**Digital steering servo for RC racing cars**

**Who and why**
- Club and competition drivers of radio-controlled cars need strong, quick steering that returns exactly to centre for a whole race.

**Performance at 6 V**
- Stall torque 1.25 N m.
- 60° in 0.13 s or less, unloaded.
- At least 50° of commanded travel each side of neutral.
- Holds a steady 15 N pull at the outermost link hole.
- Free play at the arm 0.6° or less.
- A jammed wheel may stall it for 2 s at a time.
- Turning it by hand past its steering range, power off, must do no harm.

**Must fit**
- Body passes a 40 × 20.5 mm chassis opening; the lead may project beyond it under the plate.
- Screws on a 48 × 10 mm pattern, in standard grommets that need 4.5 mm eyes.
- Output axis on the centreline, 9.5 mm from the middle of that pattern.
- Standard 23-tooth output spline, 5.9 mm across, with an M3 screw, so that other arms fit.
- Supplied arm drives links on both sides, with a choice of radii, the longest at least 16 mm. Link screws need 1.5 mm holes.
- Three-way receiver plug, 2.54 mm pitch. Supply 4.8 to 6 V, no more than 3 A. Command pulse 1.0 to 2.0 ms every 20 ms.

**Limits**
- 50 mm high including the arm.
- 75 g including the arm.
- Dust, vibration and splashes; no immersion.

**Business**
- 20,000 a year.
- Works cost €30 or less, electronics included.
- We are a maker of small geared drives. We have presses, machining, gear cutting, heat treatment and an electronics line. Regular suppliers cover castings, stampings, extrusions, powder metal, rubber, springs, motors and finishing.

# The design

**Torque against speed**

The opening sets the body at 39 × 20 mm. Inside that width a 17 mm motor is about the largest that leaves a wall on each side. I take a coreless one, 17 × 20 mm. It has no iron teeth to cog, so small steering corrections are not held up. It runs at 20,000 rpm free and gives 7 mN m at a 2.5 A stall. The board and lead leave a little over 2.4 A, so I count on 6.8 mN m.

60° in 0.13 s is 77 rpm, which allows, without run-up, a ratio up to 20,000 / 77 = 260. At 95% per mesh, four meshes pass 0.81 of the torque, so 1.25 N m needs 1.25 / (0.0068 × 0.81) = 227.

Three stages would need about 6.1 each. A 10-tooth pinion of module 0.3 would then drive a 61-tooth wheel of 18.3 mm pitch diameter, and the case is at most 17.8 mm wide inside. So there are four stages: 10:44, 12:48, 12:48 and 13:42, or 227.4 to 1. The first three share module 0.3, so one hob cuts them all, which helps the cost.

With 43 teeth on the first wheel the servo would give 1.22 N m, 2% short. A 43rd tooth on the output wheel would bring its tip to 8.84 mm radius in a room of 8.9 mm. So the first wheel has the extra tooth, its 44th. It pushes the motor 0.15 mm toward the end screws and leaves 0.7 mm of metal between motor and screw hole, where 43 teeth would leave 0.8. That makes 0.0068 × 227.4 × 0.81 = 1.253 N m, too close to trust on a guessed 95% per mesh; if samples stall below 1.25, the motor needs a winding of fewer, thicker turns, for which the 3 A limit leaves some room.

**Four axes in 39 mm**

The motor stands upright with the gears above it. Lying down, it would need a right-angle stage. The output is at x = -9.5 mm, as the mount demands. Gears 1 and 3 turn separately on one centre pin at x = 1.5. Gear 2 falls at 10.5 and the motor at 9.6, so a pin for gear 2 standing on the floor would land on the motor pinion. Sideways, a 14.8 mm wheel in 17.2 mm of width can move only 1.2 mm. That puts its axis about 1.5 mm from the motor's, still over a pinion of 1.9 mm radius.

So a small tower bridges the motor pinion and carries gear 2's lower bush. The first wheel's 44th tooth thins the tower's wall beside that bush from 0.59 to 0.44 mm, so pressing the bush in must be tried on samples. Gear 2's wheel is a brass bell that drops over the tower, and its pinion has its own journals.

**Metal where the teeth need it**

At stall the tooth forces are pinion torque over pitch radius:

- Stage 1: 0.0068 / 0.0015 = 4.5 N on a 1 mm face.
- Stage 2: 0.0284 / 0.0018 = 15.8 N on 1.4 mm.
- Stage 3: 0.108 / 0.0018 = 60 N on 2 mm.
- Stage 4: 0.41 / 0.0026 = 158 N on 3.4 mm.

Brass is for the motor pinion and the first two wheels. But at stall the second wheel's flanks see about 750 MPa by my estimate, and this brass starts to yield at about 550, so that wheel should change to the first pinion's steel. The first pinion is 42CrMo4, bought already hardened, which saves a heat treatment. From the second pinion on, the gears are case-hardened 16MnCr5, because the last flanks see about 1,590 MPa at stall by my estimate. The pinions are shifted outward to avoid undercut and the wheels inward by the same amount, so centre distances stay nominal.

The centre pin is 1.99 mm of hardened bearing steel. With 158 and 60 N from gear 3's two meshes taken in line, its bending moment is about 500 N mm, or 645 MPa.

The output wheel, shaft and spline are one piece. Milling the spline, the sensor socket and the holes from bar would be slow at 20,000 a year, so the blank is metal injection moulded and only the gear teeth, thread and bearing seats are cut afterwards.

**Keeping the arm steady**

Ball bearings sit above and below the last mesh, 12.9 mm between centres. With the link square to the arm's 18.5 mm hole, stall gives 68 N there. If link and tooth forces line up, the upper bearing carries 68 × 21.9 / 12.9 + 158 × 6.9 / 12.9 = 200 N, against a static rating of 295 N. At the 13 mm hole it is about 250 N. At a 7.5 mm hole it would be about 370 N, which is over the rating. A jammed wheel could dent the bearing there, so the arm has only the two outer radii. With the arm 60° off neutral the link has only half the lever: at the 13 mm hole it then pulls 1.25 / 0.0065 = 192 N and puts about 410 N on the bearing. Handbooks allow a bearing that stands still about twice its static rating, here 590 N, where quiet running doesn't matter, so that hole can stay if the play hasn't grown after such stalls. At a 7.5 mm hole the link would pull 1.25 / 0.00375 = 333 N and put about 650 N on the bearing, too much even by that rule.

Tooth play adds up to 0.27° at the arm. Half of that comes from the last stage, even with its teeth thinned by only 0.01 mm against 0.02 mm elsewhere. The centres must therefore hold across two mouldings. The deck under the gears and the cover above them are PA6-GF30. Their register and all bearing and bush seats are cut after moulding in one set-up each, and a rim on the deck enters the cover with 0.02 mm a side.

The position sensor is a 220° potentiometer in line below the output. An acetal coupler with crush ribs drives it without play. Coupler and socket lie 0.3 mm off the axis, so they fit one way only.

A steel pin under the output wheel meets lugs on the deck 90° either side of neutral. At stall it presses with 1.25 / 0.006 = 208 N, about 56 MPa on the lug.

**Getting the heat out**

A 15 N pull at 18.5 mm is 0.28 N m, or about 0.54 A. The winding is 6 V / 2.5 A = 2.4 Ω, so it sheds 0.7 W. A plastic case would warm only next to the motor. Three metal layers milled from solid would cool well but break the cost aim. I make only the 15 mm layer round the motor in aluminium and mould the other three.

That layer has one section along the motor's axis, so it is extruded, sawn and milled at the ends and along the sides. Its 17.3 cm² of outside, at 10 W/m²K in still air, runs about 40 K above ambient. Shallow grooves add some area. Heat paste fills 0.2 mm round the motor. Lips on the mouldings locate the layer, so the motor does not have to.

**Closing it up**

Four 2 × 28 mm screws enter from below, pass through solid corners of the aluminium and form their threads in the cover. Thin nitrile rings seal the three seams at 20% squeeze. Others sit on the output shaft and the screws. A rubber strain relief fills the lead's notch.

The board lies under the sensor, held against a ledge by foam. Motor and sensor wires are soldered and lie in loops, so the bottom can stand 20 mm off while they are joined.

Bushes and the lower bearing go into the deck, then the motor and sensor from below. Gears 1 and 2, the output gear and gear 3 drop in from above. Gear 3 comes last because its wheel overhangs the output wheel. The cover, aluminium layer, bottom and screws follow, then the label and arm. For a gear change, the arm and four screws come off and the cover lifts, with no wire disturbed.

The arm is a PA6-GF30 moulding, 44 mm long, round a splined brass hub.

**Against the brief**

- Stall torque: to be tested. I estimate 1.253 N m against 1.25, which leaves nothing for a mesh that loses more than I assume, or for the winding's 28 K in a stall, which takes off about 10%.
- Speed: to be tested, but likely missed from rest. The motor's free speed gives 0.11 s for 60°, before friction and run-up. With 2 g of winding at 7 mm radius, run-up adds about 0.002 × 0.007² × 2,094 / 0.0068 = 0.03 s. That makes 0.14 s, so the motor needs a rotor with about half the inertia at the same torque.
- Travel: the stops allow 90° each side; the 60° to be commanded is to be tested with the firmware.
- Steady 15 N: 0.28 N m against an estimated lasting 0.35; to be tested.
- Free play: to be tested. I estimate 0.55° with pin and journal clearance. The hub's spline adds 0.03 / 2.875 rad, or 0.6°, once a hard load slips the arm under its screw. That would miss the limit, so the hub must be broached to fit the spline without play.
- Return to centre for a whole race: not shown; gear wear and sensor drift must be measured over that time.
- 2 s stall: to be tested, also on the 13 mm hole with the arm at 60°. 13.8 W into a 2.5 g rotor, mostly copper, is about 14 K/s, so 28 K. There is no fuse or current limit, so the firmware cuts the duty to a quarter after 2 s.
- Turning by hand past the range: stops provided; to be tested.
- Opening: met, 39 × 20 mm. The strain relief projects 5.9 mm, so the lead end goes in first, tilted.
- Mount, output position, spline and plug: met on size, with 4.5 mm eyes at 48 × 10 mm, the axis 9.5 mm from their middle, 23 teeth on 5.9 mm with an M3 thread, and three ways at 2.54 mm; the fit of other arms is to be tested.
- Arm: met, with holes at 13 and 18.5 mm each side, 1.5 mm in diameter.
- Current: to be tested. It is 2.4 A at stall, but a plain reversal at full speed would briefly draw about twice that, 4.8 A against 3. So the firmware shorts the motor through the bridge until it has almost stopped, and only then reverses it. The braking current, at most 6 / 2.4 = 2.5 A, runs round the bridge and not through the supply, which then gives no more than the 2.4 A of a stall. The peak and the lost time are to be tested.
- Supply range and command pulse: to be tested with the firmware.
- Height: met, 44.3 mm.
- Mass: to be tested by weighing; the budget is 64 g.
- Dust, vibration and splashes: to be tested.
- Cost: not costed; the €30 needs quotes before release, also from a plastics moulder, since the brief names none. Three moulded layers, the shared hob, the moulded output blank and the pre-hardened bar serve it.

The weak spots are the second wheel's brass teeth, the upper bearing when stalled on the inner hole, and the 0.7 to 0.9 mm of aluminium left behind some grooves.

The firmware is no part of the model that follows. Please hold the release until it brakes the motor before a reversal and cuts the duty in a stall, since the 3 A limit and the winding depend on it.

design.py (build123d, millimetres) builds the pieces and their assembly, and ends with product, the parts list, where each made piece names the folder of its shop programs. Its other words: bodies: what moves as one, the first standing still; joins: how the copies of a body hold; joints: a tree, each at 0 in the pose drawn; stops: copies that meet at the end of a range; couples: gears, screws, belts and cables; cables: drawn only; order: each copy with the way it comes from, and how far; show: about six seconds of the product at work; yearly: how many are made in a year; spec: the ratings, loads, sizes and flows of such a product; drives: what moves each axis; tools: tool points with their payload; tolerances: datums, sizes and fits that matter, by piece. Part 1 of 2:

FILE: design.py
"""Standard-size digital servo for radio-controlled racing cars: coreless motor, four spur stages, finned middle case."""
import math
from typing import NamedTuple

from build123d import *


# ---- Case. The four layers share one origin: the middle of the base. ----
CASE_L, CASE_W, CASE_R = 39, 20, 1.5
SINK_Z, DECK_Z, COVER_Z = 3.6, 18.6, 23.6  # the three seams
SEAM_CHAMFER, EDGE_R = 0.15, 0.25
DRAFT = 0.5
WALL, ROOT_R = 1.1, 0.3  # mouldings: wall and inside radius
SCREW_X, SCREW_Y = 17, 7.5  # case screws
SCREW_D, SCREW_L, SCREW_HEAD_D, SCREW_HEAD_H = 2, 28, 4, 0.9  # tightened to 0.06 N m, which gives 120 N each
SCREW_HOLE, SCREW_PILOT, SCREW_SEAT_Z, POST_R = 2.1, 1.7, 1.5, 2
SCREW_PITCH = 0.6
SCREW_SPOTS = [(sx * SCREW_X, sy * SCREW_Y) for sx in (1, -1) for sy in (1, -1)]
SEAL_CORD, SEAL_LAND, SEAL_DEPTH, SEAL_BREAK = 0.6, 0.4, 0.48, 5.2  # seam rings and their grooves
LIP_INSET, LIP_T, LIP_H = 1.15, 0.85, 0.8  # lips that locate the heat sink
HOOK_Y = 6.2  # the lips turn in this far, against the end of its rebate
LEAD_IN, LEAD_SIDE = 0.3, 0.1  # length of a lead-in, and what it takes off a side of a thin piece
SMALL_CORD, SMALL_GLAND_D, SMALL_GLAND_H = 0.5, 2.8, 0.65  # rings on the screws' shanks
REGISTER_L, REGISTER_W, REGISTER_R, REGISTER_DEPTH = 36.5, 17.5, 8, 0.9  # in the gear cover, for the deck's rim
RIM_PLAY, RIM_INSET, RIM_H = 0.02, 0.75, 0.7  # outside and inside of that rim, from the register; its height

# Bottom cover
FLOOR_T, CAP_FLOOR_T = 1, 0.8  # thinner under the motor
CORNER_X, CORNER_Y, CORNER_H = 15.1, 5.6, 1  # relieved corners
NOTCH_W, NOTCH_Z = 6.4, 0.85  # takes the strain relief

# Heat sink
FIN_GROOVES, FIN_PITCH, FIN_GROOVE_W, FIN_GROOVE_DEPTH = 5, 2.7, 1.5, 0.4
FIN_FIRST_Z = (SINK_Z + DECK_Z - (FIN_GROOVES - 1) * FIN_PITCH) / 2
SINK_WALL, SINK_POST_R, SINK_HOLE = 1.8, 2.1, 2.3  # the screws pass through solid corners
CRADLE_D, CRADLE_WALL, CRADLE_LEAD = 17.4, 1.5, 0.2  # clear of the motor; heat paste fills the gap
REBATE_X, REBATE_R, REBATE_POST_R, REBATE_TOP, REBATE_BOTTOM = 3, 1.1, 1.9, 1, 2.1  # for the lips and the board
PROFILE_R = 0.5  # least radius of the extrusion die

# Gear deck. In deck and gear cover the register and the seats of bushes and bearings are cut after moulding, in one set-up.
PLATE_Z, PLATE_TOP = 21.2, 22.7  # its floor
DECK_WALL = 1.35
HOUSING_D, RING_GAP = 12.6, 0.2  # holds the lower bearing; gap that clears its inner ring
TOWER_D, TOWER_FOOT_D, TOWER_TOP, TOWER_FLOOR = 5.8, 6.2, 27.6, 25.6  # bridges the motor pinion
TOWER_POCKET_D, TOWER_POCKET_TOP = 4.4, 24.8
SPOT_D, SPOT_DEPTH = 6, 0.1  # spot face under the foot bush's flange
LUG_Y, LUG_L, LUG_W, LUG_TOP, LUG_CRADLE = 5.4, 5.3, 2.9, 26, 0.6  # stop lugs
GEAR_GAP = 0.3  # round the tips of the wheels

# Gear cover
BOX_Z, SHOULDER_Z, SHOULDER_INSET, SHOULDER_R = 30.9, 31.5, 0.5, 1.2
STEP_X, STEP_Z, HOOD_W, HOOD_Z = 18.6, 33.5, 17.2, 36.2
NOSE_FOOT_X, NOSE_TOP_X, NOSE_TOP_W, FACET_X = 15.4, 13.4, 15.8, 0
COVER_WALL, HOOD_WALL, ROOF_T = 1.4, 0.9, 1
LEDGE_Z, CEILING_Z = SHOULDER_Z - 1.2, HOOD_Z - ROOF_T  # inside
DRUM_R, DRUM_TOP_R, DRUM_EDGE_Z = 9.9, 8.7, 35.8  # round housing of the output gear
BOSS_D, BOSS_Z, BOSS_R, BOSS_ROOT_R, SHAFT_HOLE = 12.4, 37.4, 0.6, 0.4, 6.3
TAB_X, TAB_W, TAB_R, TAB_Z, TAB_TOP, TAB_ROOT_R = 26.5, 18.5, 1.5, 28.2, 30.2, 1.5
SEAT_X, SEAT_H, SEAT_D = 20.2, 0.2, 6.4  # raised pads, with a round seat for each grommet
SLOT_X, SLOT_Y, SLOT_D, SLOT_MOUTH = 24, 5, 4.5, 3.5  # open eyes on the standard servo mount, 48 x 10
RIB_T, RIB_Z = 1, 33
ARC_COUNT, ARC_FIRST_R, ARC_PITCH, ARC_W, ARC_DEPTH = 5, 7.5, 1.45, 0.85, 0.15
ARC_SPAN, ARC_X0, ARC_X1, ARC_LAND_W = 13.2, -8, 2.9, 4
BAR_X, BAR_W = 12.4, 0.7  # straight groove ahead of the label
LABEL_X, LABEL_L, LABEL_W, LABEL_R, LABEL_T = 7.4, 8, 13.8, 0.8, 0.15
COLLAR_D, COLLAR_RIB_ANGLES, BUSH_BOSS_D = 14.4, (90, 180, 270), 5  # hold the upper bearing and the bushes
BRACE_T, BRACE_Z = 0.8, 33.2  # ribs that steady them


# ---- Gear train: 227.4 to 1, involute, 20 degrees; teeth and pins run in grease. ----
class Gear(NamedTuple):
    module: float
    teeth: int
    shift: float
    angle: float = 20
    blank: float = 0  # outside diameter, where the tips are cut short
    backlash: float = 0.02  # off each tooth

    @property
    def tip_d(self):
        return self.blank or self.module * (self.teeth + 2 + 2 * self.shift)

    @property
    def root_d(self):
        return self.module * (self.teeth - 2.5 + 2 * self.shift)


def centres(pinion, wheel):
    return pinion.module * (pinion.teeth + wheel.teeth) / 2


MOTOR_PINION, FIRST_WHEEL = Gear(0.3, 10, 0.45, blank=3.8), Gear(0.3, 44, -0.45)
FIRST_PINION, SECOND_WHEEL = Gear(0.3, 12, 0.4, blank=4.36), Gear(0.3, 48, -0.4)
SECOND_PINION, THIRD_WHEEL = FIRST_PINION, SECOND_WHEEL
LAST_BACKLASH = 0.01  # the horn feels the last stage's play in full
THIRD_PINION, OUTPUT_WHEEL = Gear(0.4, 13, 0.4, blank=6.24, backlash=LAST_BACKLASH), Gear(0.4, 42, -0.4, backlash=LAST_BACKLASH)
SPLINE = Gear(0.25, 23, 0, 30, 5.9)

OUTPUT_X = -9.5
CENTRE_X = OUTPUT_X + centres(THIRD_PINION, OUTPUT_WHEEL)
SECOND_X = CENTRE_X + centres(FIRST_PINION, SECOND_WHEEL)
MOTOR_X = CENTRE_X + centres(MOTOR_PINION, FIRST_WHEEL)

PIN_BORE, PIN_D, PIN_L = 2, 1.99, 13.3  # the centre pin stands loose on the floor of its foot bush
BUSH_HOLE, BUSH_L, BUSH_FLANGE_D, BUSH_FLANGE_T, BUSH_PRESS = 3, 1.4, 4, 0.4, 0.03
FOOT_HOLE, FOOT_L, FOOT_FLANGE_D, FOOT_FLOOR_T = 4, 1.3, 5, 0.35
FOOT_Z = PLATE_TOP - SPOT_DEPTH
CENTRE_PIN_Z = FOOT_Z - FOOT_L + FOOT_FLOOR_T
CHAMFER, BORE_CHAMFER = 0.2, 0.15  # on turned pieces

MOTOR_PINION_Z, MOTOR_PINION_L = 22.7, 1.8
GLUE_PLAY = 0.02  # the motor pinion slides onto its shaft's flat, with retaining compound
FIRST_Z, FIRST_L, FIRST_WHEEL_T = FOOT_Z + BUSH_FLANGE_T, 3.3, 1
FIRST_BORE = 2.02  # its wheel closes it by 0.005
THIRD_Z, THIRD_L, THIRD_WHEEL_T = FIRST_Z + FIRST_L, 5.95, 2
SECOND_Z, SECOND_WHEEL_T, SECOND_JOURNAL_L = TOWER_TOP + BUSH_FLANGE_T, 1.4, 1.8
SECOND_L = THIRD_Z + THIRD_L - SECOND_Z
SECOND_WHEEL_Z, BELL_D, BELL_BORE, BELL_WEB = 24.55, 9, 6.5, 1.7
GEAR_PLAY = 0.2  # end play between the bushes' flanges
UPPER_BUSH_Z = THIRD_Z + THIRD_L + GEAR_PLAY + BUSH_FLANGE_T
SLEEVE_D, SLEEVE_PRESS = 3, 0.01  # bearing sleeve, pressed flush into the third pinion and then reamed once more
PROUD = 0.1  # each pinion stands this far through its wheel, as a thrust face
# Round seats of the wheels, which are pressed up to the ends of the pinions' teeth; at the least press each holds over twice its stall torque
SMALL_SEAT_D, SMALL_PRESS, LARGE_SEAT_D, LARGE_PRESS = 3, 0.015, 4.4, 0.02

OUTPUT_Z, OUTPUT_T, NECK_D, NECK_R = 26.4, 3.4, 6.8, 0.5
UPPER_BEARING, LOWER_BEARING = (6, 12, 3), (6, 10, 3)  # MR126 and MR106, rated 295 and 218 N at rest: bore, outside, width
UPPER_BEARING_Z, LOWER_BEARING_Z = 32.6, PLATE_TOP - LOWER_BEARING[2]
POCKET_PRESS, RING_LAND = 0.02, 0.7  # the outer rings are pressed into the mouldings, onto a land this wide
JOURNAL_D, END_PLAY = 5.992, 0.15  # the journals slide into the inner rings, so that the gears go in one at a time
JOURNAL_FOOT, SPLINE_Z, SHAFT_TOP = 19.8, 37.4, 41.6
CORE_D, CORE_TOP = 3, 29.2  # a core keeps the shaft's wall thin enough for metal injection moulding
NECK_TOP = UPPER_BEARING_Z - END_PLAY
SHAFT_CORD, SHAFT_GLAND_D, SHAFT_GLAND_H = 0.6, 7, 0.9  # O-ring above the upper bearing
POCKET_TOP = UPPER_BEARING_Z + UPPER_BEARING[2]
GLAND_TOP = POCKET_TOP + SHAFT_GLAND_H
TAP_D, TAP_DEPTH, TAP_DRILL, TAP_DRILL_DEPTH = 3, 6.5, 2.5, 7.5  # M3
STOP_R, STOP_D, STOP_L, STOP_WALL, STOP_PRESS = 6, 2, 6, 0.4, 0.04
STOP_DEPTH = 2.8  # the stop pin is pressed to the floor of a blind hole under the gear
COUPLER_L, COUPLER_W, COUPLER_H, COUPLER_R, COUPLER_Z = 2.8, 3.5, 2.2, 0.5, 20.8
COUPLER_PLAY, CRUSH_RIB_D, CRUSH, OUTER_RIB_X, INNER_RIB_Y = 0.1, 0.6, 0.04, 0.55, 0.5
SOCKET_L, SOCKET_W, SOCKET_R, SOCKET_DEPTH, SOCKET_MOUTH = 3.1, 3.7, 0.8, 3.4, 4.6
SOCKET_X = -0.3  # socket and coupler lie off the axis, so that they go together one way only

# ---- Horn ----
HORN_L, HORN_W, HORN_T, HORN_TOP, HORN_EDGE_R = 44, 12, 2.5, 44.3, 0.25
HORN_HOLE, HORN_HOLE_RADII = 1.5, (13, 18.5)  # further in, a stall would overload the upper bearing
HUB_D, HUB_Z, HUB_RING_D, HUB_SINK_D = 10.6, 38.7, 7, 6.3
HUB_WAIST_D, HUB_WAIST_H, HUB_KNURL_D, HUB_KNURL_H = 8, 0.8, 9, 0.9  # keys the moulding
HUB_PILOT, HUB_HOLE, HUB_CHIP_D, HUB_CHIP_W, SPLINE_PLAY = 5.3, 3.2, 6.1, 0.5, 0.015
HORN_SCREW_HEAD_D, HORN_SCREW_RIM = 5.5, 0.4  # ISO 7046 M3
HORN_SCREW_L = 8
HORN_ANGLE, NEUTRAL, TRAVEL = 50, 90, 180  # from +x; at neutral the horn stands square to the case

# ---- Motor, potentiometer, board and lead ----
MOTOR_D, MOTOR_L, MOTOR_CAP_D, MOTOR_CAP_H = 17, 20, 9, 2
MOTOR_PILOT_D, MOTOR_PILOT_H, MOTOR_SHAFT_D, MOTOR_FLAT_X, MOTOR_CHAMFER = 5, 0.6, 1.5, 0.55, 0.5
MOTOR_SCREW_YS = (5, -6)  # unequal, so that the motor fits one way only
MOTOR_SCREW_D, MOTOR_SCREW_HOLE, MOTOR_FACE_T, MOTOR_SCREW_L = 1.6, 1.8, 3.2, 4
MOTOR_SEAT_D, MOTOR_SEAT_H = MOTOR_PILOT_D + 0.03, MOTOR_PILOT_H + 0.1
MOTOR_TAG_Y, MOTOR_TAG_X, MOTOR_TAG_Z = 2.5, -6, -19
POT_D, POT_H, POT_Z, POT_FLANGE_T, POT_BUSH_D, POT_BUSH_H, POT_HOLE = 11, 4.8, 18.5, 0.8, 4, 0.9, 4.05
POT_SHAFT_D, POT_FLAT_X, POT_EAR_R, POT_EAR_ANGLE, POT_EAR_D = 2, 0.5, 7.3, 55, 3.4
POT_SCREW_D, POT_PILOT, POT_TAG_X, POT_TAG_PITCH, POT_TAG_L = 1.7, 1.4, -3.5, 2, 1.5
POT_SCREW_L, POT_PILOT_TOP, POT_BOSS_TOP, POT_RIB_T = 5, 23.3, 24.2, 2
POT_EARS = [(POT_EAR_R * math.cos(math.radians(POT_EAR_ANGLE)), s * POT_EAR_R * math.sin(math.radians(POT_EAR_ANGLE))) for s in (1, -1)]
BOARD_T, BOARD_PLAY, BOARD_END_X = 1, 0.2, 1.5
BOARD_Z = SINK_Z + REBATE_BOTTOM - BOARD_T
LEAD_PAD_X, LEAD_PAD_PITCH, MOTOR_PAD_X, MOTOR_PAD_Y, POT_PAD_X = -12.4, 2.2, -2, 2.5, -16.2
PAD_X, PAD_L, PAD_W, PAD_T = -8, 5, 12, 3  # foam that holds the board up to its ledge, squeezed by a quarter
PAD_Z, PAD_RIBS, PAD_RIB_T = 2.5, 3, 0.8  # it is stuck on ribs of the bottom cover
WIRE_D, LEAD_Z = 1.5, 2.05
MOTOR_WIRE_D, SENSOR_WIRE_D, LOOP_X, COIL_Y = 0.9, 0.8, -4.5, 4.6
RELIEF_X, RELIEF_W, RELIEF_H, RELIEF_COLLAR_L, RELIEF_COLLAR = -25.4, 7.4, 3.1, 0.9, 0.25
RELIEF_FLANGE_T, RELIEF_FLANGE_W, RELIEF_SQUEEZE = 1, 8.4, 0.1
RELIEF_GRIP, RELIEF_WEB = 0.15, 0.5
PLUG_L, PLUG_W, PLUG_T, PLUG_GRIP_L, PLUG_PITCH = 13.5, 7.6, 2.6, 5, 2.54
PLUG_AT, PLUG_ANGLE = (-61, -25), -20

UP = (Align.CENTER, Align.CENTER, Align.MIN)


# ---- Shared outlines ----
def polar(r, a):
    return r * math.cos(a), r * math.sin(a)


def flank(gear, low, high, grow=0.0, count=6):
    """(radius, half angle of the tooth) along an involute flank."""
    alpha = math.radians(gear.angle)
    base = gear.module * gear.teeth * math.cos(alpha) / 2
    thick = gear.module * (math.pi / 2 + 2 * gear.shift * math.tan(alpha)) - gear.backlash + 2 * grow
    roll = lambda a: math.tan(a) - a
    radii = [low + (high - low) * k / (count - 1) for k in range(count)]
    return [(r, thick / (gear.module * gear.teeth) + roll(alpha) - roll(math.acos(min(base / r, 1)))) for r in radii]


def gear_outline(gear):
    """Involute teeth with round roots; a tooth stands on +x."""
    root, tip, pitch = gear.root_d / 2, gear.tip_d / 2, math.tau / gear.teeth
    side = flank(gear, root + gear.module / 4, tip)
    with BuildSketch() as outline:
        with BuildLine():
            for k in range(gear.teeth):
                rise = [polar(r, k * pitch - a) for r, a in side]
                fall = [polar(r, k * pitch + a) for r, a in reversed(side)]
                Spline(*rise)
                ThreePointArc(rise[-1], polar(tip, k * pitch), fall[0])
                Spline(*fall)
                ThreePointArc(fall[-1], polar(root, (k + 0.5) * pitch), polar(side[0][0], (k + 1) * pitch - side[0][1]))
        make_face()
    return outline.sketch


def socket_points(gear, pilot_d, tip_d, grow):
    """Corners of the broach that cuts a seat for these teeth in a drilled pilot."""
    side = flank(gear, pilot_d / 2 - 0.05, tip_d / 2, grow, 3)
    tooth = [(r, -a) for r, a in side] + side[::-1]
    return [polar(r, k * math.tau / gear.teeth + a) for k in range(gear.teeth) for r, a in tooth]


def case_outline(inset=0.0, radius=None):
    """The plan of the case, drawn in by inset; inner outlines turn about the case screws."""
    with BuildSketch() as outline:
        RectangleRounded(CASE_L - 2 * inset, CASE_W - 2 * inset, radius or (CASE_W / 2 - SCREW_Y - inset if inset else CASE_R))
    return outline.sketch


def seal_groove(by_motor=True):
    """The groove of a seam ring; it opens inward where the motor leaves no room for a wall."""
    with BuildSketch() as groove:
        add(case_outline(SEAL_LAND))
        add(case_outline(LIP_INSET), mode=Mode.SUBTRACT)
        if by_motor:
            with Locations((MOTOR_X, 0)):
                Rectangle(SEAL_BREAK, CASE_W - 2 * SEAL_LAND - SEAL_CORD)
                Rectangle(CASE_W - 2 * SEAL_LAND - SEAL_CORD, SEAL_BREAK)
    return groove.sketch


def room_outline(inset):
    """The inside of a moulded layer, between the four screw posts."""
    with BuildSketch() as room:
        Rectangle(CASE_L - 2 * inset, CASE_W - 2 * inset)
        with Locations(*[(x + math.copysign(POST_R, x), y + math.copysign(POST_R, y)) for x, y in SCREW_SPOTS]):
            RectangleRounded(4 * POST_R, 4 * POST_R, POST_R - 0.2, mode=Mode.SUBTRACT)
    return room.sketch


def sink_bay(inset, post_r, corner_r, end_x):
    """The board's end of the heat sink, between its two screw posts."""
    with BuildSketch() as bay:
        with Locations((inset - CASE_L / 2, 0)):
            Rectangle(end_x + CASE_L / 2 - inset, CASE_W - 2 * inset, align=(Align.MIN, Align.CENTER))
        with Locations(*[(x - post_r, y + math.copysign(post_r, y)) for x, y in SCREW_SPOTS if x < 0]):
            RectangleRounded(4 * post_r, 4 * post_r, post_r, mode=Mode.SUBTRACT)
        fillet(bay.vertices().filter_by(lambda v: v.X < -SCREW_X - 0.1 or abs(v.Y) > SCREW_Y + 0.1), corner_r)
    return bay.sketch


def rebate_outline(play=0.0):
    return sink_bay(WALL + play, REBATE_POST_R + play, REBATE_R - play, REBATE_X - play)


def sink_lips(seam_z, root_z):
    """Lips that enter a rebate of the heat sink; their turned-in ends stand on ribs from root_z."""
    way, play = math.copysign(1, seam_z - root_z), LIP_INSET - WALL
    wall_in, hook_x = LIP_INSET + LIP_T, REBATE_X - play - LIP_T
    with BuildPart() as lips:
        with BuildSketch(Plane.XY.offset(seam_z)):
            add(rebate_outline(play))
        extrude(amount=way * LIP_H)
        chamfer(lips.faces().sort_by(Axis.Z)[-1 if way > 0 else 0].edges(), LEAD_IN)
        with BuildSketch(Plane.XY.offset(seam_z)):
            with Locations((wall_in - CASE_L / 2, 0)):
                Rectangle(hook_x + CASE_L / 2 - wall_in, CASE_W - 2 * wall_in, align=(Align.MIN, Align.CENTER))
                Rectangle(CASE_L, 2 * HOOK_Y, align=(Align.MIN, Align.CENTER))
        extrude(amount=way * LIP_H, mode=Mode.SUBTRACT)
        with BuildSketch(Plane.XY.offset(seam_z)):
            with Locations((hook_x, 0)):
                Rectangle(LIP_T, CASE_W - 2 * LIP_INSET, align=(Align.MIN, Align.CENTER))
            Rectangle(CASE_L, 2 * HOOK_Y, mode=Mode.SUBTRACT)
        extrude(amount=root_z - seam_z)
    return lips.part


def register_outline(inset=0.0):
    with BuildSketch() as outline:
        RectangleRounded(REGISTER_L - 2 * inset, REGISTER_W - 2 * inset, REGISTER_R - inset)
    return outline.sketch


def gear_room():
    """The cover's room up to its shoulder: round about the output gear, square between the posts at the motor end."""
    with BuildPart() as room:
        with BuildSketch(Plane.XY.offset(COVER_Z)):
            with Locations((OUTPUT_X, 0)):
                Circle(CASE_W / 2 - WALL)
                Rectangle(CASE_L / 2 - COVER_WALL - OUTPUT_X, CASE_W - 2 * COVER_WALL, align=(Align.MIN, Align.CENTER))
            with Locations(*[(x + POST_R, y + math.copysign(POST_R, y)) for x, y in SCREW_SPOTS if x > 0]):
                RectangleRounded(4 * POST_R, 4 * POST_R, POST_R - 0.2, mode=Mode.SUBTRACT)
        extrude(amount=LEDGE_Z - COVER_Z)
        draft(room.faces().filter_by(Plane.XY, reverse=True), Plane.XY.offset(COVER_Z), DRAFT)
    return room.part


def turned(*profile):
    """A solid of revolution about z through (diameter, z) corners."""
    with BuildPart() as part:
        with BuildSketch(Plane.XZ):
            Polygon(*[(d / 2, z) for d, z in profile], align=None)
        revolve(axis=Axis.Z)
    return part.part


def bore(x, y, d, z0, z1, taper=0.0):
    """A round from z0 to z1 that narrows toward z1 by the taper."""
    with BuildPart() as part:
        with BuildSketch(Plane.XY.offset(z0)):
            with Locations((x, y)):
                Circle(d / 2)
        extrude(amount=z1 - z0, taper=taper)
    return part.part


def pocket(plan, mouth_z, floor_z):
    """The room that a core leaves in a moulding, rounded in its corners and along its floor."""
    with BuildPart() as room:
        with BuildSketch(Plane.XY.offset(mouth_z)):
            add(plan)
        extrude(amount=floor_z - mouth_z)
        if corners := [e for e in room.edges().filter_by(Axis.Z) if is_corner(room.part, e)]:
            fillet(corners, ROOT_R + 0.1)
        fillet(room.faces().sort_by(Axis.Z)[0 if floor_z < mouth_z else -1].edges(), ROOT_R)
    return room.part


def is_corner(part, edge):
    a, b = (f.normal_at(edge.center()) for f in part.faces() if edge in f.edges())
    return a.get_angle(b) > 20


# ---- Case ----
def make_bottom_cover():
    with BuildPart() as cover:
        with BuildSketch(Plane.XY.offset(SINK_Z)):
            add(case_outline())
        extrude(amount=-SINK_Z, taper=DRAFT)
        fillet(cover.faces().sort_by(Axis.Z)[0].edges(), EDGE_R)
        with BuildSketch():
            with Locations(*[(math.copysign(CORNER_X + 4, x), math.copysign(CORNER_Y + 4, y)) for x, y in SCREW_SPOTS]):
                RectangleRounded(8, 8, 1)
        extrude(amount=CORNER_H, mode=Mode.SUBTRACT)
        with BuildSketch(mode=Mode.PRIVATE) as plan:
            add(room_outline(LIP_INSET + LIP_T))
            with Locations(*[(math.copysign(CORNER_X + 3.2, x), math.copysign(CORNER_Y + 3.2, y)) for x, y in SCREW_SPOTS]):
                RectangleRounded(8, 8, 1.8, mode=Mode.SUBTRACT)
        add(pocket(plan.sketch, SINK_Z, FLOOR_T), mode=Mode.SUBTRACT)
        with Locations((PAD_X, 0, FLOOR_T)), GridLocations((PAD_L - PAD_RIB_T) / (PAD_RIBS - 1), 0, PAD_RIBS, 1):
            Box(PAD_RIB_T, PAD_W, PAD_Z - FLOOR_T, align=UP)
        add(bore(MOTOR_X, 0, 2 * (CASE_W / 2 - DECK_WALL), PLATE_Z - MOTOR_L + MOTOR_CAP_H - GEAR_GAP, SINK_Z), mode=Mode.SUBTRACT)  # clears the motor's can
        add(bore(MOTOR_X, 0, MOTOR_CAP_D + 2 * GEAR_GAP, CAP_FLOOR_T, FLOOR_T), mode=Mode.SUBTRACT)  # and its brush cap
        add(sink_lips(SINK_Z, FLOOR_T))
        with BuildSketch(Plane.XY.offset(SINK_Z)):
            add(seal_groove())
        extrude(amount=-SEAL_DEPTH, mode=Mode.SUBTRACT)
        with BuildSketch(Plane.XY.offset(NOTCH_Z)):  # notch for the strain relief
            with Locations((-CASE_L / 2, 0)):
                Rectangle(2 * (LIP_INSET + LIP_T + ROOT_R), NOTCH_W)
        extrude(amount=SINK_Z + LIP_H, mode=Mode.SUBTRACT)
        with Locations(*SCREW_SPOTS):  # spot faces, glands of the screw rings, clearance holes
            Cylinder(SCREW_HEAD_D / 2 + 0.1, SCREW_SEAT_Z, align=UP, mode=Mode.SUBTRACT)
            Cylinder(SMALL_GLAND_D / 2, SCREW_SEAT_Z + SMALL_GLAND_H, align=UP, mode=Mode.SUBTRACT)
            Cylinder(SCREW_HOLE / 2, SINK_Z, align=UP, mode=Mode.SUBTRACT)
    return cover.part


def sink_profile(cradle_d=CRADLE_D):
    """The extrusion: the motor's cradle and the board's room, with solid corners for the screws."""
    with BuildSketch() as board_room:
        add(sink_bay(SINK_WALL, SINK_POST_R, PROFILE_R, MOTOR_X))
        with Locations((MOTOR_X, 0)):
            Circle(CRADLE_D / 2 + CRADLE_WALL, mode=Mode.SUBTRACT)
        fillet(board_room.vertices().group_by(Axis.X)[-1], PROFILE_R)
    with BuildSketch() as profile:
        add(case_outline())
        add(board_room.sketch, mode=Mode.SUBTRACT)
        with Locations((MOTOR_X, 0)):
            Circle(cradle_d / 2, mode=Mode.SUBTRACT)
    return profile.sketch


def make_heat_sink():
    with BuildPart() as sink:
        with BuildSketch(Plane.XY.offset(SINK_Z)):
            add(sink_profile())
        extrude(amount=DECK_Z - SINK_Z)
        chamfer([e for f in sink.faces().filter_by(Plane.XY) for e in f.outer_wire().edges()], SEAM_CHAMFER)
        add(bore(MOTOR_X, 0, CRADLE_D + 2 * CRADLE_LEAD, DECK_Z, DECK_Z - CRADLE_LEAD, 45), mode=Mode.SUBTRACT)
        for z, depth in ((SINK_Z, REBATE_BOTTOM), (DECK_Z, -REBATE_TOP)):
            with BuildSketch(Plane.XY.offset(z)):
                add(rebate_outline())
            extrude(amount=depth, mode=Mode.SUBTRACT)
        with Locations(*[(x, y, DECK_Z) for x, y in SCREW_SPOTS]):
            Hole(SINK_HOLE / 2)
        with Locations(*[(0, s * CASE_W / 2, FIN_FIRST_Z + k * FIN_PITCH) for s in (1, -1) for k in range(FIN_GROOVES)]):
            Box(CASE_L + 2, 2 * FIN_GROOVE_DEPTH, FIN_GROOVE_W, mode=Mode.SUBTRACT)
    return sink.part


def make_gear_deck():
    pocket_d = LOWER_BEARING[1] - POCKET_PRESS
    with BuildPart() as deck:
        with BuildSketch(Plane.XY.offset(COVER_Z)):
            add(case_outline())
        extrude(amount=DECK_Z - COVER_Z, taper=DRAFT)
        with BuildSketch(mode=Mode.PRIVATE) as plan:  # room over the motor and the potentiometer
            add(room_outline(LIP_INSET + LIP_T))
            with Locations((MOTOR_X, 0)):
                Circle(CASE_W / 2 - DECK_WALL)
        add(pocket(plan.sketch, DECK_Z, PLATE_Z), mode=Mode.SUBTRACT)
        add(sink_lips(DECK_Z, PLATE_Z))
        with BuildSketch(Plane.XY.offset(COVER_Z)):  # the rim that registers the cover
            add(register_outline(RIM_PLAY))
        extrude(amount=RIM_H)
        chamfer(deck.faces().sort_by(Axis.Z)[-1].edges(), LEAD_IN)
        add(pocket(register_outline(RIM_INSET), COVER_Z + RIM_H, PLATE_TOP), mode=Mode.SUBTRACT)
        for z, depth in ((DECK_Z, SEAL_DEPTH), (COVER_Z, -SEAL_DEPTH)):
            with BuildSketch(Plane.XY.offset(z)):
                add(seal_groove(z == DECK_Z))
            extrude(amount=depth, mode=Mode.SUBTRACT)
        # housing of the lower bearing; the potentiometer is screwed against its underside
        add(bore(OUTPUT_X, 0, HOUSING_D, PLATE_Z, POT_Z))
        for x, y in POT_EARS:
            add(bore(OUTPUT_X + x, y, POT_EAR_D, POT_Z, POT_BOSS_TOP))
            with Locations((OUTPUT_X + x, y, DECK_Z)):  # its rib ends in the wall, short of the seam ring's groove
                Box(POT_RIB_T, CASE_W / 2 - DECK_WALL - abs(y), PLATE_Z - DECK_Z, align=(Align.CENTER, Align.MIN if y > 0 else Align.MAX, Align.MIN))
        for s, side in ((1, Align.MIN), (-1, Align.MAX)):  # stop lugs, which cradle the pin
            with Locations((OUTPUT_X + STOP_D / 2 - LUG_CRADLE, s * LUG_Y, PLATE_TOP)):
                Box(LUG_L, LUG_W, LUG_TOP - PLATE_TOP, align=(Align.MIN, side, Align.MIN))
            add(bore(OUTPUT_X, s * STOP_R, STOP_D + STOP_PRESS, PLATE_TOP, LUG_TOP), mode=Mode.SUBTRACT)
        for x, y in POT_EARS:
            add(bore(OUTPUT_X + x, y, POT_PILOT, POT_Z, POT_PILOT_TOP), mode=Mode.SUBTRACT)
        with Locations((OUTPUT_X, 0)):
            add(turned((0, POT_Z), (POT_HOLE + 2 * LEAD_IN, POT_Z), (POT_HOLE, POT_Z + LEAD_IN), (POT_HOLE, LOWER_BEARING_Z - RING_GAP),
                       (pocket_d - 2 * RING_LAND, LOWER_BEARING_Z - RING_GAP), (pocket_d - 2 * RING_LAND, LOWER_BEARING_Z), (pocket_d, LOWER_BEARING_Z),
                       (pocket_d, PLATE_TOP - LEAD_IN), (pocket_d + 2 * LEAD_IN, PLATE_TOP), (0, PLATE_TOP)), mode=Mode.SUBTRACT)
        # tower of the second gear, open toward the first wheel
        for x, d, top in ((SECOND_X, TOWER_D, TOWER_TOP), (MOTOR_X, TOWER_FOOT_D, SECOND_WHEEL_Z - GEAR_GAP)):
            add(bore(x, 0, d, PLATE_TOP, top, DRAFT) - bore(CENTRE_X, 0, FIRST_WHEEL.tip_d + 2 * GEAR_GAP, TOWER_TOP, PLATE_TOP, DRAFT))
        add(bore(SECOND_X, 0, BUSH_HOLE, TOWER_FLOOR, TOWER_TOP), mode=Mode.SUBTRACT)
        add(bore(MOTOR_X, 0, MOTOR_SEAT_D, PLATE_Z, PLATE_Z + MOTOR_SEAT_H), mode=Mode.SUBTRACT)
        add(bore(MOTOR_X, 0, TOWER_POCKET_D, PLATE_Z, TOWER_POCKET_TOP, DRAFT), mode=Mode.SUBTRACT)
        add(bore(CENTRE_X, 0, SPOT_D, FOOT_Z, PLATE_TOP), mode=Mode.SUBTRACT)
        with Locations(Plane.XY.offset(DECK_Z)):
            with Locations((CENTRE_X, 0)):
                Cylinder(FOOT_HOLE / 2, PLATE_TOP - DECK_Z, align=UP, mode=Mode.SUBTRACT)
            with Locations(*[(MOTOR_X, y) for y in MOTOR_SCREW_YS]):
                Cylinder(MOTOR_SCREW_HOLE / 2, PLATE_TOP - DECK_Z, align=UP, mode=Mode.SUBTRACT)
            with Locations(*SCREW_SPOTS):
                Cylinder(SCREW_HOLE / 2, COVER_Z - DECK_Z, align=UP, mode=Mode.SUBTRACT)
    return deck.part


def hood(inset, foot_z):
    """The raised hood with its step, sloped nose and two facets, drawn in by inset."""
    half, top, step = HOOD_W / 2 - inset, HOOD_Z - ROOF_T * bool(inset), STEP_Z - ROOF_T * bool(inset)
    side = lambda z: half - (z - foot_z) * math.tan(math.radians(DRAFT))
    nose_foot, nose_top = NOSE_FOOT_X - inset / 2, NOSE_TOP_X - inset / 2
    with BuildPart() as part:
        with BuildSketch(Plane.XY.offset(foot_z)) as plan:
            with Locations((OUTPUT_X, 0)):
                Rectangle(STEP_X - inset - OUTPUT_X, 2 * half, align=(Align.MIN, Align.CENTER))
        extrude(plan.sketch, amount=top - foot_z, taper=DRAFT)
        split(bisect_by=Plane((nose_foot, 0, step), z_dir=(top - step, 0, nose_foot - nose_top)), keep=Keep.BOTTOM)
        for s in (1, -1):
            tip, low, high = Vector(FACET_X, s * side(top), top), Vector(nose_foot, s * side(step), step), Vector(nose_top, s * (NOSE_TOP_W / 2 - inset), top)
            split(bisect_by=Plane(tip, z_dir=(high - tip).cross(low - tip) * s), keep=Keep.BOTTOM)
        extrude(plan.sketch, amount=step - foot_z, taper=DRAFT)
        if not inset:
            fillet(part.edges().filter_by(lambda e: e.center().Z > foot_z + 0.1 and e.center().X > OUTPUT_X + 0.1), EDGE_R)
    return part.part


def make_gear_cover():
    pocket_d = UPPER_BEARING[1] - POCKET_PRESS
    with BuildPart() as cover:
        with BuildSketch(Plane.XY.offset(TAB_TOP)) as plan:
            add(case_outline())
        extrude(plan.sketch, amount=COVER_Z - TAB_TOP, taper=DRAFT)
        extrude(plan.sketch, amount=BOX_Z - TAB_TOP)
        with BuildSketch(Plane.XY.offset(BOX_Z)):
            add(case_outline(SHOULDER_INSET, SHOULDER_R))
        extrude(amount=SHOULDER_Z - BOX_Z, taper=10)
        chamfer(cover.faces().sort_by(Axis.Z)[0].edges(), SEAM_CHAMFER)
        add(hood(0, SHOULDER_Z))
        with BuildPart() as drum:
            with Locations((OUTPUT_X, 0)):
                add(turned((0, BOX_Z), (2 * DRUM_R, BOX_Z), (2 * DRUM_R - 0.1, DRUM_EDGE_Z), (2 * DRUM_TOP_R, HOOD_Z), (0, HOOD_Z)))
            fillet(drum.edges().filter_by(GeomType.CIRCLE).sort_by(Axis.Z)[1], EDGE_R)
        add(bore(OUTPUT_X, 0, BOSS_D, HOOD_Z, BOSS_Z, 5))
        fillet(cover.edges(Select.LAST).filter_by(GeomType.CIRCLE).sort_by(Axis.Z)[0], BOSS_ROOT_R)
        fillet(cover.faces().sort_by(Axis.Z)[-1].edges(), BOSS_R)
        # mounting tabs, their grommet seats and ribs
        with BuildSketch(Plane.XY.offset(TAB_Z)):
            RectangleRounded(2 * TAB_X, TAB_W, TAB_R)
        extrude(amount=TAB_TOP - TAB_Z)
        roots = cover.edges(Select.LAST).filter_by_position(Axis.Z, TAB_Z + 0.1, TAB_TOP - 0.1).filter_by_position(Axis.X, -CASE_L / 2, CASE_L / 2)
        fillet(roots.filter_by(lambda e: abs(abs(e.center().Y) - TAB_W / 2) < 0.01), TAB_ROOT_R)
        with BuildSketch(Plane.XY.offset(TAB_TOP)):
            RectangleRounded(2 * TAB_X, TAB_W, TAB_R)
            Rectangle(2 * SEAT_X, CASE_W, mode=Mode.SUBTRACT)
            with GridLocations(2 * SLOT_X, 2 * SLOT_Y, 2, 2):
                Circle(SEAT_D / 2, mode=Mode.SUBTRACT)
        extrude(amount=SEAT_H)
        with BuildSketch(Plane.XY.offset(TAB_Z)):
            for s in (1, -1):
                with Locations((s * SLOT_X, SLOT_Y), (s * SLOT_X, -SLOT_Y)):
                    Circle(SLOT_D / 2)
                    with Locations((s * SLOT_D / 2, 0)):
                        Rectangle(SLOT_D, SLOT_MOUTH)
        extrude(amount=TAB_TOP + SEAT_H - TAB_Z, mode=Mode.SUBTRACT)
        with BuildSketch(Plane.XZ):
            for s, root in ((1, STEP_X), (-1, DRUM_R - OUTPUT_X)):
                corners = [(s * (root - 0.3), TAB_TOP), (s * TAB_X, TAB_TOP), (s * TAB_X, TAB_TOP + SEAT_H + 0.1), (s * (root - 0.3), RIB_Z)]
                Polygon(*corners[::s], align=None)
        extrude(amount=RIB_T / 2, both=True)
        # the gear room and the register
        add(gear_room(), mode=Mode.SUBTRACT)
        with BuildSketch(Plane.XY.offset(COVER_Z)):
            add(register_outline())
        extrude(amount=REGISTER_DEPTH, mode=Mode.SUBTRACT)
        add(hood(HOOD_WALL, LEDGE_Z) - [bore(x, y, 2 * POST_R + 0.4, LEDGE_Z, CEILING_Z) for x, y in SCREW_SPOTS], mode=Mode.SUBTRACT)
        with BuildPart(mode=Mode.SUBTRACT) as hollow:
            add(bore(OUTPUT_X, 0, 2 * (DRUM_R - WALL - 0.1), LEDGE_Z, CEILING_Z, DRAFT))
            fillet(hollow.faces().sort_by(Axis.Z)[-1].edges(), ROOT_R)
        add(bore(OUTPUT_X, 0, COLLAR_D, CEILING_Z, UPPER_BEARING_Z, DRAFT))
        for angle in COLLAR_RIB_ANGLES:
            with Locations(Location((OUTPUT_X, 0, UPPER_BEARING_Z), (0, 0, angle))):
                Box(DRUM_R - WALL, BRACE_T, CEILING_Z - UPPER_BEARING_Z, align=(Align.MIN, Align.CENTER, Align.MIN))
        with BuildSketch(Plane.XY.offset(BRACE_Z)):  # braces from the bushes' bosses to the collar and the walls
            with Locations((OUTPUT_X, 0)):
                Rectangle(SECOND_X - OUTPUT_X, BRACE_T, align=(Align.MIN, Align.CENTER))
            with Locations((CENTRE_X, 0), (SECOND_X, 0)):
                Rectangle(BRACE_T, NOSE_TOP_W)
        extrude(amount=CEILING_Z - BRACE_Z)
        for x in (CENTRE_X, SECOND_X):  # seats of the pin bushes
            add(bore(x, 0, BUSH_BOSS_D, CEILING_Z, UPPER_BUSH_Z))
            add(bore(x, 0, BUSH_HOLE, UPPER_BUSH_Z, CEILING_Z), mode=Mode.SUBTRACT)
        with Locations((OUTPUT_X, 0)):  # bearing pocket, gland of the shaft ring, shaft hole
            add(turned((0, UPPER_BEARING_Z), (pocket_d + 2 * LEAD_IN, UPPER_BEARING_Z), (pocket_d, UPPER_BEARING_Z + LEAD_IN), (pocket_d, POCKET_TOP),
                       (pocket_d - 2 * RING_LAND, POCKET_TOP), (pocket_d - 2 * RING_LAND, POCKET_TOP + 0.1), (SHAFT_GLAND_D + 0.3, POCKET_TOP + 0.1), (SHAFT_GLAND_D, POCKET_TOP + 0.25),
                       (SHAFT_GLAND_D, GLAND_TOP), (SHAFT_HOLE, GLAND_TOP), (SHAFT_HOLE, BOSS_Z), (0, BOSS_Z)), mode=Mode.SUBTRACT)
        with Locations(*[(x, y, COVER_Z) for x, y in SCREW_SPOTS]):
            Cylinder(SCREW_PILOT / 2, SCREW_SEAT_Z + SCREW_L + 0.8 - COVER_Z, align=UP, mode=Mode.SUBTRACT)
            Cylinder(SCREW_HOLE / 2, SCREW_PITCH, align=UP, mode=Mode.SUBTRACT)  # lead-in
        # curved grooves, the straight groove and the recess of the label
        with BuildSketch(Plane.XY.offset(HOOD_Z)):
            with Locations((OUTPUT_X, 0)):
                for k in reversed(range(ARC_COUNT)):
                    Circle(ARC_FIRST_R + k * ARC_PITCH + ARC_W)
                    Circle(ARC_FIRST_R + k * ARC_PITCH, mode=Mode.SUBTRACT)
            with Locations((ARC_X0, 0)):
                Rectangle(ARC_X1 - ARC_X0, ARC_SPAN, align=(Align.MIN, Align.CENTER), mode=Mode.INTERSECT)
            with Locations((CENTRE_X, 0)):
                Rectangle(2 * ARC_PITCH + 0.6, ARC_LAND_W, mode=Mode.SUBTRACT)
            with Locations((BAR_X, 0)):
                Rectangle(BAR_W, ARC_SPAN)
            with Locations((LABEL_X, 0)):
                RectangleRounded(LABEL_L + 0.3, LABEL_W + 0.3, LABEL_R + 0.15)
        extrude(amount=-ARC_DEPTH, mode=Mode.SUBTRACT)
    return cover.part


def make_label():
    with BuildPart() as label:
        with BuildSketch():
            RectangleRounded(LABEL_L, LABEL_W, LABEL_R)
        extrude(amount=LABEL_T)
    return label.part


def lead_passage():
    """Three wires side by side; the rubber is tight on them, to grip and to seal."""
    with BuildSketch() as passage:
        with GridLocations(WIRE_D, 0, 3, 1):
            Circle((WIRE_D - RELIEF_GRIP) / 2)
        Rectangle(2 * WIRE_D, RELIEF_WEB)
    return passage.sketch


def make_strain_relief():
    wall_out, wall_in = -CASE_L / 2, -CASE_L / 2 + LIP_INSET + LIP_T
    with BuildPart() as relief:
        with BuildSketch(Plane.YZ.offset(RELIEF_X)):
            with Locations((0, LEAD_Z)):
                RectangleRounded(RELIEF_W, RELIEF_H, 0.5)
        extrude(amount=wall_out - RELIEF_X)
        with BuildSketch(Plane.YZ.offset(RELIEF_X)):
            with Locations((0, LEAD_Z)):
                RectangleRounded(RELIEF_W + 2 * RELIEF_COLLAR, RELIEF_H + 2 * RELIEF_COLLAR, 0.6)
        extrude(amount=RELIEF_COLLAR_L)
        with Locations((wall_out, 0, NOTCH_Z - RELIEF_SQUEEZE)):  # neck, squeezed in the notch
            Box(wall_in - wall_out, NOTCH_W + 2 * RELIEF_SQUEEZE, SINK_Z - NOTCH_Z + 2 * RELIEF_SQUEEZE, align=(Align.MIN, Align.CENTER, Align.MIN))
        with Locations((wall_in, 0, FLOOR_T)):  # flange inside the wall
            Box(RELIEF_FLANGE_T, RELIEF_FLANGE_W, SINK_Z + RELIEF_SQUEEZE - FLOOR_T, align=(Align.MIN, Align.CENTER, Align.MIN))
        with Locations((wall_out + SEAL_LAND, 0, SINK_Z - SEAL_DEPTH)):  # the seam ring crosses here
            Box(LIP_INSET - SEAL_LAND, RELIEF_W, 1, align=(Align.MIN, Align.CENTER, Align.MIN), mode=Mode.SUBTRACT)
        with BuildSketch(Plane.YZ.offset(RELIEF_X)):
            with Locations((0, LEAD_Z)):
                add(lead_passage())
        extrude(amount=wall_in + RELIEF_FLANGE_T - RELIEF_X, mode=Mode.SUBTRACT)
    return relief.part


# ---- Gears ----
def seat_profile(d, end, shoulder):
    """(diameter, z) along a wheel's seat, from its lead-in to the ends of the pinion's teeth."""
    return [(d - 2 * LEAD_SIDE, end), (d, end + math.copysign(LEAD_IN, shoulder - end)), (d, shoulder)]


def chamfered_bore(d, mouth, end):
    return turned((0, mouth), (d + 2 * BORE_CHAMFER, mouth), (d, mouth + math.copysign(BORE_CHAMFER, end - mouth)), (d, end), (0, end))


def flatted(d, flat_x):
    """A round with one flat, on +x."""
    with BuildSketch() as section:
        Circle(d / 2)
        split(bisect_by=Plane.YZ.offset(flat_x), keep=Keep.BOTTOM)
    return section.sketch


def motor_pinion_bore():
    return flatted(MOTOR_SHAFT_D + GLUE_PLAY, MOTOR_FLAT_X + GLUE_PLAY / 2)


def make_motor_pinion():
    with BuildPart() as part:
        extrude(gear_outline(MOTOR_PINION), amount=MOTOR_PINION_L)
        extrude(motor_pinion_bore(), amount=MOTOR_PINION_L, mode=Mode.SUBTRACT)
        add(bore(0, 0, MOTOR_SHAFT_D + 2 * BORE_CHAMFER, 0, MOTOR_SHAFT_D / 3, 45), mode=Mode.SUBTRACT)
    return part.part


def make_first_pinion():
    shoulder = FIRST_WHEEL_T + PROUD
    with BuildPart() as part:
        with BuildSketch(Plane.XY.offset(shoulder)):
            add(gear_outline(FIRST_PINION))
        extrude(amount=FIRST_L - shoulder)
        add(turned((0, 0), *seat_profile(SMALL_SEAT_D + SMALL_PRESS, 0, shoulder), (0, shoulder)))
        add(chamfered_bore(FIRST_BORE, 0, FIRST_L), mode=Mode.SUBTRACT)
    return part.part


def journal_profile(end, shoulder):
    return [(PIN_D - LEAD_IN, end), (PIN_D, end + math.copysign(LEAD_IN, shoulder - end)), (PIN_D, shoulder)]


def make_second_pinion():
    """Pinion, seat and both journals in one piece; z = 0 is its lower thrust face."""
    shoulder, top = BELL_WEB + PROUD, SECOND_L + SECOND_JOURNAL_L
    with BuildPart() as part:
        with BuildSketch(Plane.XY.offset(shoulder)):
            add(gear_outline(SECOND_PINION))
        extrude(amount=SECOND_L - shoulder)
        add(turned((0, -SECOND_JOURNAL_L), *journal_profile(-SECOND_JOURNAL_L, 0), *seat_profile(SMALL_SEAT_D + SMALL_PRESS, 0, shoulder), (0, shoulder)))
        add(turned((0, top), *journal_profile(top, SECOND_L), (0, SECOND_L)))
    return part.part


def make_third_pinion():
    shoulder = THIRD_L - THIRD_WHEEL_T - PROUD
    with BuildPart() as part:
        extrude(gear_outline(THIRD_PINION), amount=shoulder)
        add(turned((0, THIRD_L), *seat_profile(LARGE_SEAT_D + LARGE_PRESS, THIRD_L, shoulder), (0, shoulder)))
        add(chamfered_bore(SLEEVE_D, THIRD_L, 0), mode=Mode.SUBTRACT)
    return part.part


def make_pinion_sleeve():
    with BuildPart() as sleeve:
        add(turned((0, 0), *seat_profile(SLEEVE_D + SLEEVE_PRESS, 0, THIRD_L), (0, THIRD_L)))
        add(chamfered_bore(PIN_BORE, 0, THIRD_L), mode=Mode.SUBTRACT)
    return sleeve.part


def make_first_wheel():
    with BuildPart() as wheel:
        extrude(gear_outline(FIRST_WHEEL), amount=FIRST_WHEEL_T)
        add(chamfered_bore(SMALL_SEAT_D, FIRST_WHEEL_T, 0), mode=Mode.SUBTRACT)
    return wheel.part


BELL_DEPTH = SECOND_Z + PROUD - SECOND_WHEEL_Z


def make_second_wheel():
    """A bell that covers the tower and lifts its pinion to the third wheel."""
    height = BELL_DEPTH + BELL_WEB
    with BuildPart() as wheel:
        extrude(gear_outline(SECOND_WHEEL), amount=SECOND_WHEEL_T)
        Cylinder(BELL_D / 2, height, align=UP)
        chamfer(wheel.faces().sort_by(Axis.Z)[-1].edges(), CHAMFER)
        Cylinder(BELL_BORE / 2, BELL_DEPTH, align=UP, mode=Mode.SUBTRACT)
        add(chamfered_bore(SMALL_SEAT_D, height, 0), mode=Mode.SUBTRACT)
    return wheel.part


def make_third_wheel():
    with BuildPart() as wheel:
        extrude(gear_outline(THIRD_WHEEL), amount=THIRD_WHEEL_T)
        add(chamfered_bore(LARGE_SEAT_D, 0, THIRD_WHEEL_T), mode=Mode.SUBTRACT)
    return wheel.part


def output_journals():
    """(diameter, z) up the lower and the upper journal, each with its lead-in and its shoulder."""
    foot, shoulder, neck, spline = (z - OUTPUT_Z for z in (JOURNAL_FOOT, PLATE_TOP, NECK_TOP, SPLINE_Z))
    return ([(JOURNAL_D - LEAD_IN, foot), (JOURNAL_D, foot + LEAD_IN), (JOURNAL_D, shoulder), (NECK_D, shoulder)],
            [(NECK_D, neck), (JOURNAL_D, neck), (JOURNAL_D, spline - LEAD_IN), (SPLINE.tip_d, spline)])


def make_output_gear():
    """Gear, journals and spline in one piece; z = 0 is the gear's underside and the stop pin stands on +x."""
    foot, spline, top = (z - OUTPUT_Z for z in (JOURNAL_FOOT, SPLINE_Z, SHAFT_TOP))
    lower, upper = output_journals()
    with BuildPart() as gear:
        with BuildSketch(Plane.XY.offset(spline)):
            add(gear_outline(SPLINE))
        extrude(amount=top - spline)
        extrude(gear_outline(OUTPUT_WHEEL), amount=OUTPUT_T)
        for d, z, size in ((SPLINE.tip_d, top, CHAMFER), (OUTPUT_WHEEL.tip_d, OUTPUT_T, LEAD_IN)):  # lead-ins for the horn and the third pinion
            add(turned((d - 2 * size - 0.2, z + 0.1), (d + 0.2, z + 0.1), (d + 0.2, z - size - 0.1)), mode=Mode.SUBTRACT)
        add(turned((0, foot), *lower, *upper, (0, spline)))
        fillet(gear.edges(Select.NEW).filter_by(GeomType.CIRCLE).filter_by(lambda e: e.center().Z < OUTPUT_T + 0.1), NECK_R)
        with BuildSketch(Plane.XY.offset(foot)):  # socket of the sensor coupler, and its lead-in
            with Locations((SOCKET_X, 0)):
                RectangleRounded(SOCKET_L, SOCKET_W, SOCKET_R)
        extrude(amount=SOCKET_DEPTH, mode=Mode.SUBTRACT)
        add(turned((0, foot), (SOCKET_MOUTH, foot), (0, foot + SOCKET_MOUTH / 2)), mode=Mode.SUBTRACT)
        add(bore(SOCKET_X, 0, CORE_D, foot, CORE_TOP - OUTPUT_Z, DRAFT), mode=Mode.SUBTRACT)
        with Locations((STOP_R, 0)):
            add(chamfered_bore(STOP_D, 0, STOP_DEPTH), mode=Mode.SUBTRACT)
        add(turned((0, top - TAP_DRILL_DEPTH - 0.3 * TAP_DRILL), (TAP_DRILL, top - TAP_DRILL_DEPTH), (TAP_DRILL, top - TAP_DEPTH), (TAP_D, top - TAP_DEPTH), (TAP_D, top), (0, top)), mode=Mode.SUBTRACT)
    return gear.part


def pin_profile():
    return journal_profile(0, PIN_L / 2)[:-1] + journal_profile(PIN_L, PIN_L / 2)[-2::-1]


def make_centre_pin():
    return turned((0, 0), *pin_profile(), (0, PIN_L))

def bush(hole, length, flange_d, floor_t):
    """z = 0 is the face of the flange that bears on the moulding."""
    with BuildPart() as part:
        add(turned((0, -length), *seat_profile(hole + BUSH_PRESS, -length, 0), (flange_d, 0), (flange_d, BUSH_FLANGE_T), (0, BUSH_FLANGE_T)))
        add(chamfered_bore(PIN_BORE, BUSH_FLANGE_T, floor_t - length), mode=Mode.SUBTRACT)
    return part.part


def make_pin_bush():
    return bush(BUSH_HOLE, BUSH_L, BUSH_FLANGE_D, 0)


def make_foot_bush():
    return bush(FOOT_HOLE, FOOT_L, FOOT_FLANGE_D, FOOT_FLOOR_T)


def coupler_slot():
    return flatted(POT_SHAFT_D + 2 * COUPLER_PLAY, POT_FLAT_X + COUPLER_PLAY)


def make_sensor_coupler():
    """Crush ribs grip the gear's socket and the flatted shaft without play; it slides one way in the one and the other way on the other."""
    d, lead = CRUSH_RIB_D, 0.5
    with BuildPart() as coupler:
        with BuildSketch():
            with Locations((SOCKET_X, 0)):
                RectangleRounded(COUPLER_L, COUPLER_W, COUPLER_R)
            add(coupler_slot(), mode=Mode.SUBTRACT)
        extrude(amount=COUPLER_H)
        with Locations((SOCKET_X, 0)), GridLocations(2 * OUTER_RIB_X, SOCKET_W + 2 * CRUSH - d, 2, 2):
            add(turned((0, 0), (d, 0), (d, COUPLER_H - lead), (d / 3, COUPLER_H), (0, COUPLER_H)))
        with Locations((CRUSH - (POT_SHAFT_D + d) / 2, 0), *[(POT_FLAT_X - CRUSH + d / 2, s * INNER_RIB_Y) for s in (1, -1)]):
            add(turned((0, 0), (d / 3, 0), (d, lead), (d, COUPLER_H), (0, COUPLER_H)))
    return coupler.part


# ---- Horn ----
def hub_outside():
    """(diameter, z) up the outside of the hub; z = 0 is the horn's underside."""
    low, band = HUB_Z - (HORN_TOP - HORN_T), HUB_WAIST_H + HUB_KNURL_H
    return [(HUB_D - 2 * CHAMFER, low), (HUB_D, low + CHAMFER), (HUB_D, 0), (HUB_WAIST_D, 0), (HUB_WAIST_D, HUB_WAIST_H), (HUB_KNURL_D, HUB_WAIST_H),
            (HUB_KNURL_D, band), (HUB_RING_D, band), (HUB_RING_D, HORN_T)]


def hub_envelope():
    outside = hub_outside()
    return turned((0, outside[0][1]), *outside, (0, HORN_T))


def make_horn_hub():
    low, floor = hub_outside()[0][1], SHAFT_TOP - (HORN_TOP - HORN_T)
    with BuildPart() as hub:
        add(turned(*hub_outside(), (HUB_SINK_D, HORN_T), (HUB_HOLE, HORN_T - (HUB_SINK_D - HUB_HOLE) / 2), (HUB_HOLE, floor), (HUB_CHIP_D, floor),
                   (HUB_CHIP_D, floor - HUB_CHIP_W), (HUB_PILOT, floor - HUB_CHIP_W), (HUB_PILOT, low + 0.4), (HUB_PILOT + 0.8, low)))
        with BuildSketch(Plane.XY.offset(low)):
            Polygon(*socket_points(SPLINE, HUB_PILOT, SPLINE.tip_d + 4 * SPLINE_PLAY, SPLINE_PLAY), align=None)
        extrude(amount=floor - low, mode=Mode.SUBTRACT)
    return hub.part


def make_horn():
    with BuildPart() as horn:
        with BuildSketch():
            SlotOverall(HORN_L, HORN_W)
        extrude(amount=HORN_T, taper=2 * DRAFT)
        fillet(horn.faces().sort_by(Axis.Z)[-1].edges(), HORN_EDGE_R)
        with Locations(*[(s * r, 0, HORN_T) for r in HORN_HOLE_RADII for s in (1, -1)]):
            Hole(HORN_HOLE / 2)
        add(hub_envelope(), mode=Mode.SUBTRACT)
    return horn.part


# ---- Board ----
def board_outline():
    with BuildSketch() as outline:
        add(rebate_outline(BOARD_PLAY))
        split(bisect_by=Plane.YZ.offset(BOARD_END_X), keep=Keep.BOTTOM)
        with Locations((MOTOR_X, 0)):
            Circle(MOTOR_D / 2 + GEAR_GAP, mode=Mode.SUBTRACT)
    return outline.sketch


def make_board():
    with BuildPart() as board:
        extrude(board_outline(), amount=BOARD_T)
    return board.part


def make_board_pad():
    with BuildPart() as pad:
        with BuildSketch():
            RectangleRounded(PAD_L, PAD_W, 1)
        extrude(amount=PAD_T)
    return pad.part


# ---- Bought parts ----
def make_motor_can():
    """Coreless motor: shell, front plate, the inner magnet on its bearing tube, brush cap. z = 0 is the face."""
    rear, shaft = MOTOR_CAP_H - MOTOR_L, MOTOR_SHAFT_D + 0.04
    with BuildPart() as can:
        add(turned((shaft, MOTOR_PILOT_H), (MOTOR_PILOT_D - 0.4, MOTOR_PILOT_H), (MOTOR_PILOT_D, MOTOR_PILOT_H - 0.2), (MOTOR_PILOT_D, 0), (MOTOR_D - 0.8, 0), (MOTOR_D, -0.4),
                   (MOTOR_D, rear + MOTOR_CHAMFER), (MOTOR_D - 2 * MOTOR_CHAMFER, rear), (MOTOR_CAP_D, rear), (MOTOR_CAP_D, -MOTOR_L), (0, -MOTOR_L), (0, 0.6 - MOTOR_L), (MOTOR_CAP_D - 2, 0.6 - MOTOR_L), (MOTOR_CAP_D - 2, rear + 0.8),
                   (MOTOR_D - 1.6, rear + 0.8), (MOTOR_D - 1.6, -MOTOR_FACE_T), (5, -MOTOR_FACE_T), (5, -MOTOR_FACE_T - 0.8), (MOTOR_D - 4, -MOTOR_FACE_T - 0.8),
                   (MOTOR_D - 4, rear + 2.6), (shaft, rear + 2.6), (shaft, rear + 4.6), (3, rear + 4.6), (3, -2), (shaft, -2)))
        with Locations(*[(0, y) for y in MOTOR_SCREW_YS]):
            Hole(MOTOR_SCREW_D / 2, MOTOR_FACE_T)
        with Locations(*[(MOTOR_TAG_X, s * MOTOR_TAG_Y, MOTOR_TAG_Z) for s in (1, -1)]):  # solder tags
            Box(3, 1.2, 0.3, align=(Align.MIN, Align.CENTER, Align.CENTER))
    return can.part


def make_motor_rotor():
    """Shaft, commutator and cup winding; the end of the shaft's flat is the pinion's shoulder."""
    rear, tip = MOTOR_CAP_H - MOTOR_L, MOTOR_PINION_Z + MOTOR_PINION_L - PLATE_Z
    with BuildPart() as rotor:
        add(turned((0, tip), (MOTOR_SHAFT_D - 0.3, tip), (MOTOR_SHAFT_D, tip - 0.15), (MOTOR_SHAFT_D, rear + 2.3), (MOTOR_D - 3.6, rear + 2.3), (MOTOR_D - 3.6, -MOTOR_FACE_T - 0.5),
                   (MOTOR_D - 2, -MOTOR_FACE_T - 0.5), (MOTOR_D - 2, rear + 1.2), (3, rear + 1.2), (3, rear - 1), (MOTOR_SHAFT_D, rear - 1), (MOTOR_SHAFT_D, 0.65 - MOTOR_L), (0, 0.65 - MOTOR_L)))
        with Locations((MOTOR_FLAT_X, 0, tip)):
            Box(MOTOR_SHAFT_D, MOTOR_SHAFT_D, MOTOR_PINION_L - BORE_CHAMFER, align=(Align.MIN, Align.CENTER, Align.MAX), mode=Mode.SUBTRACT)
    return rotor.part
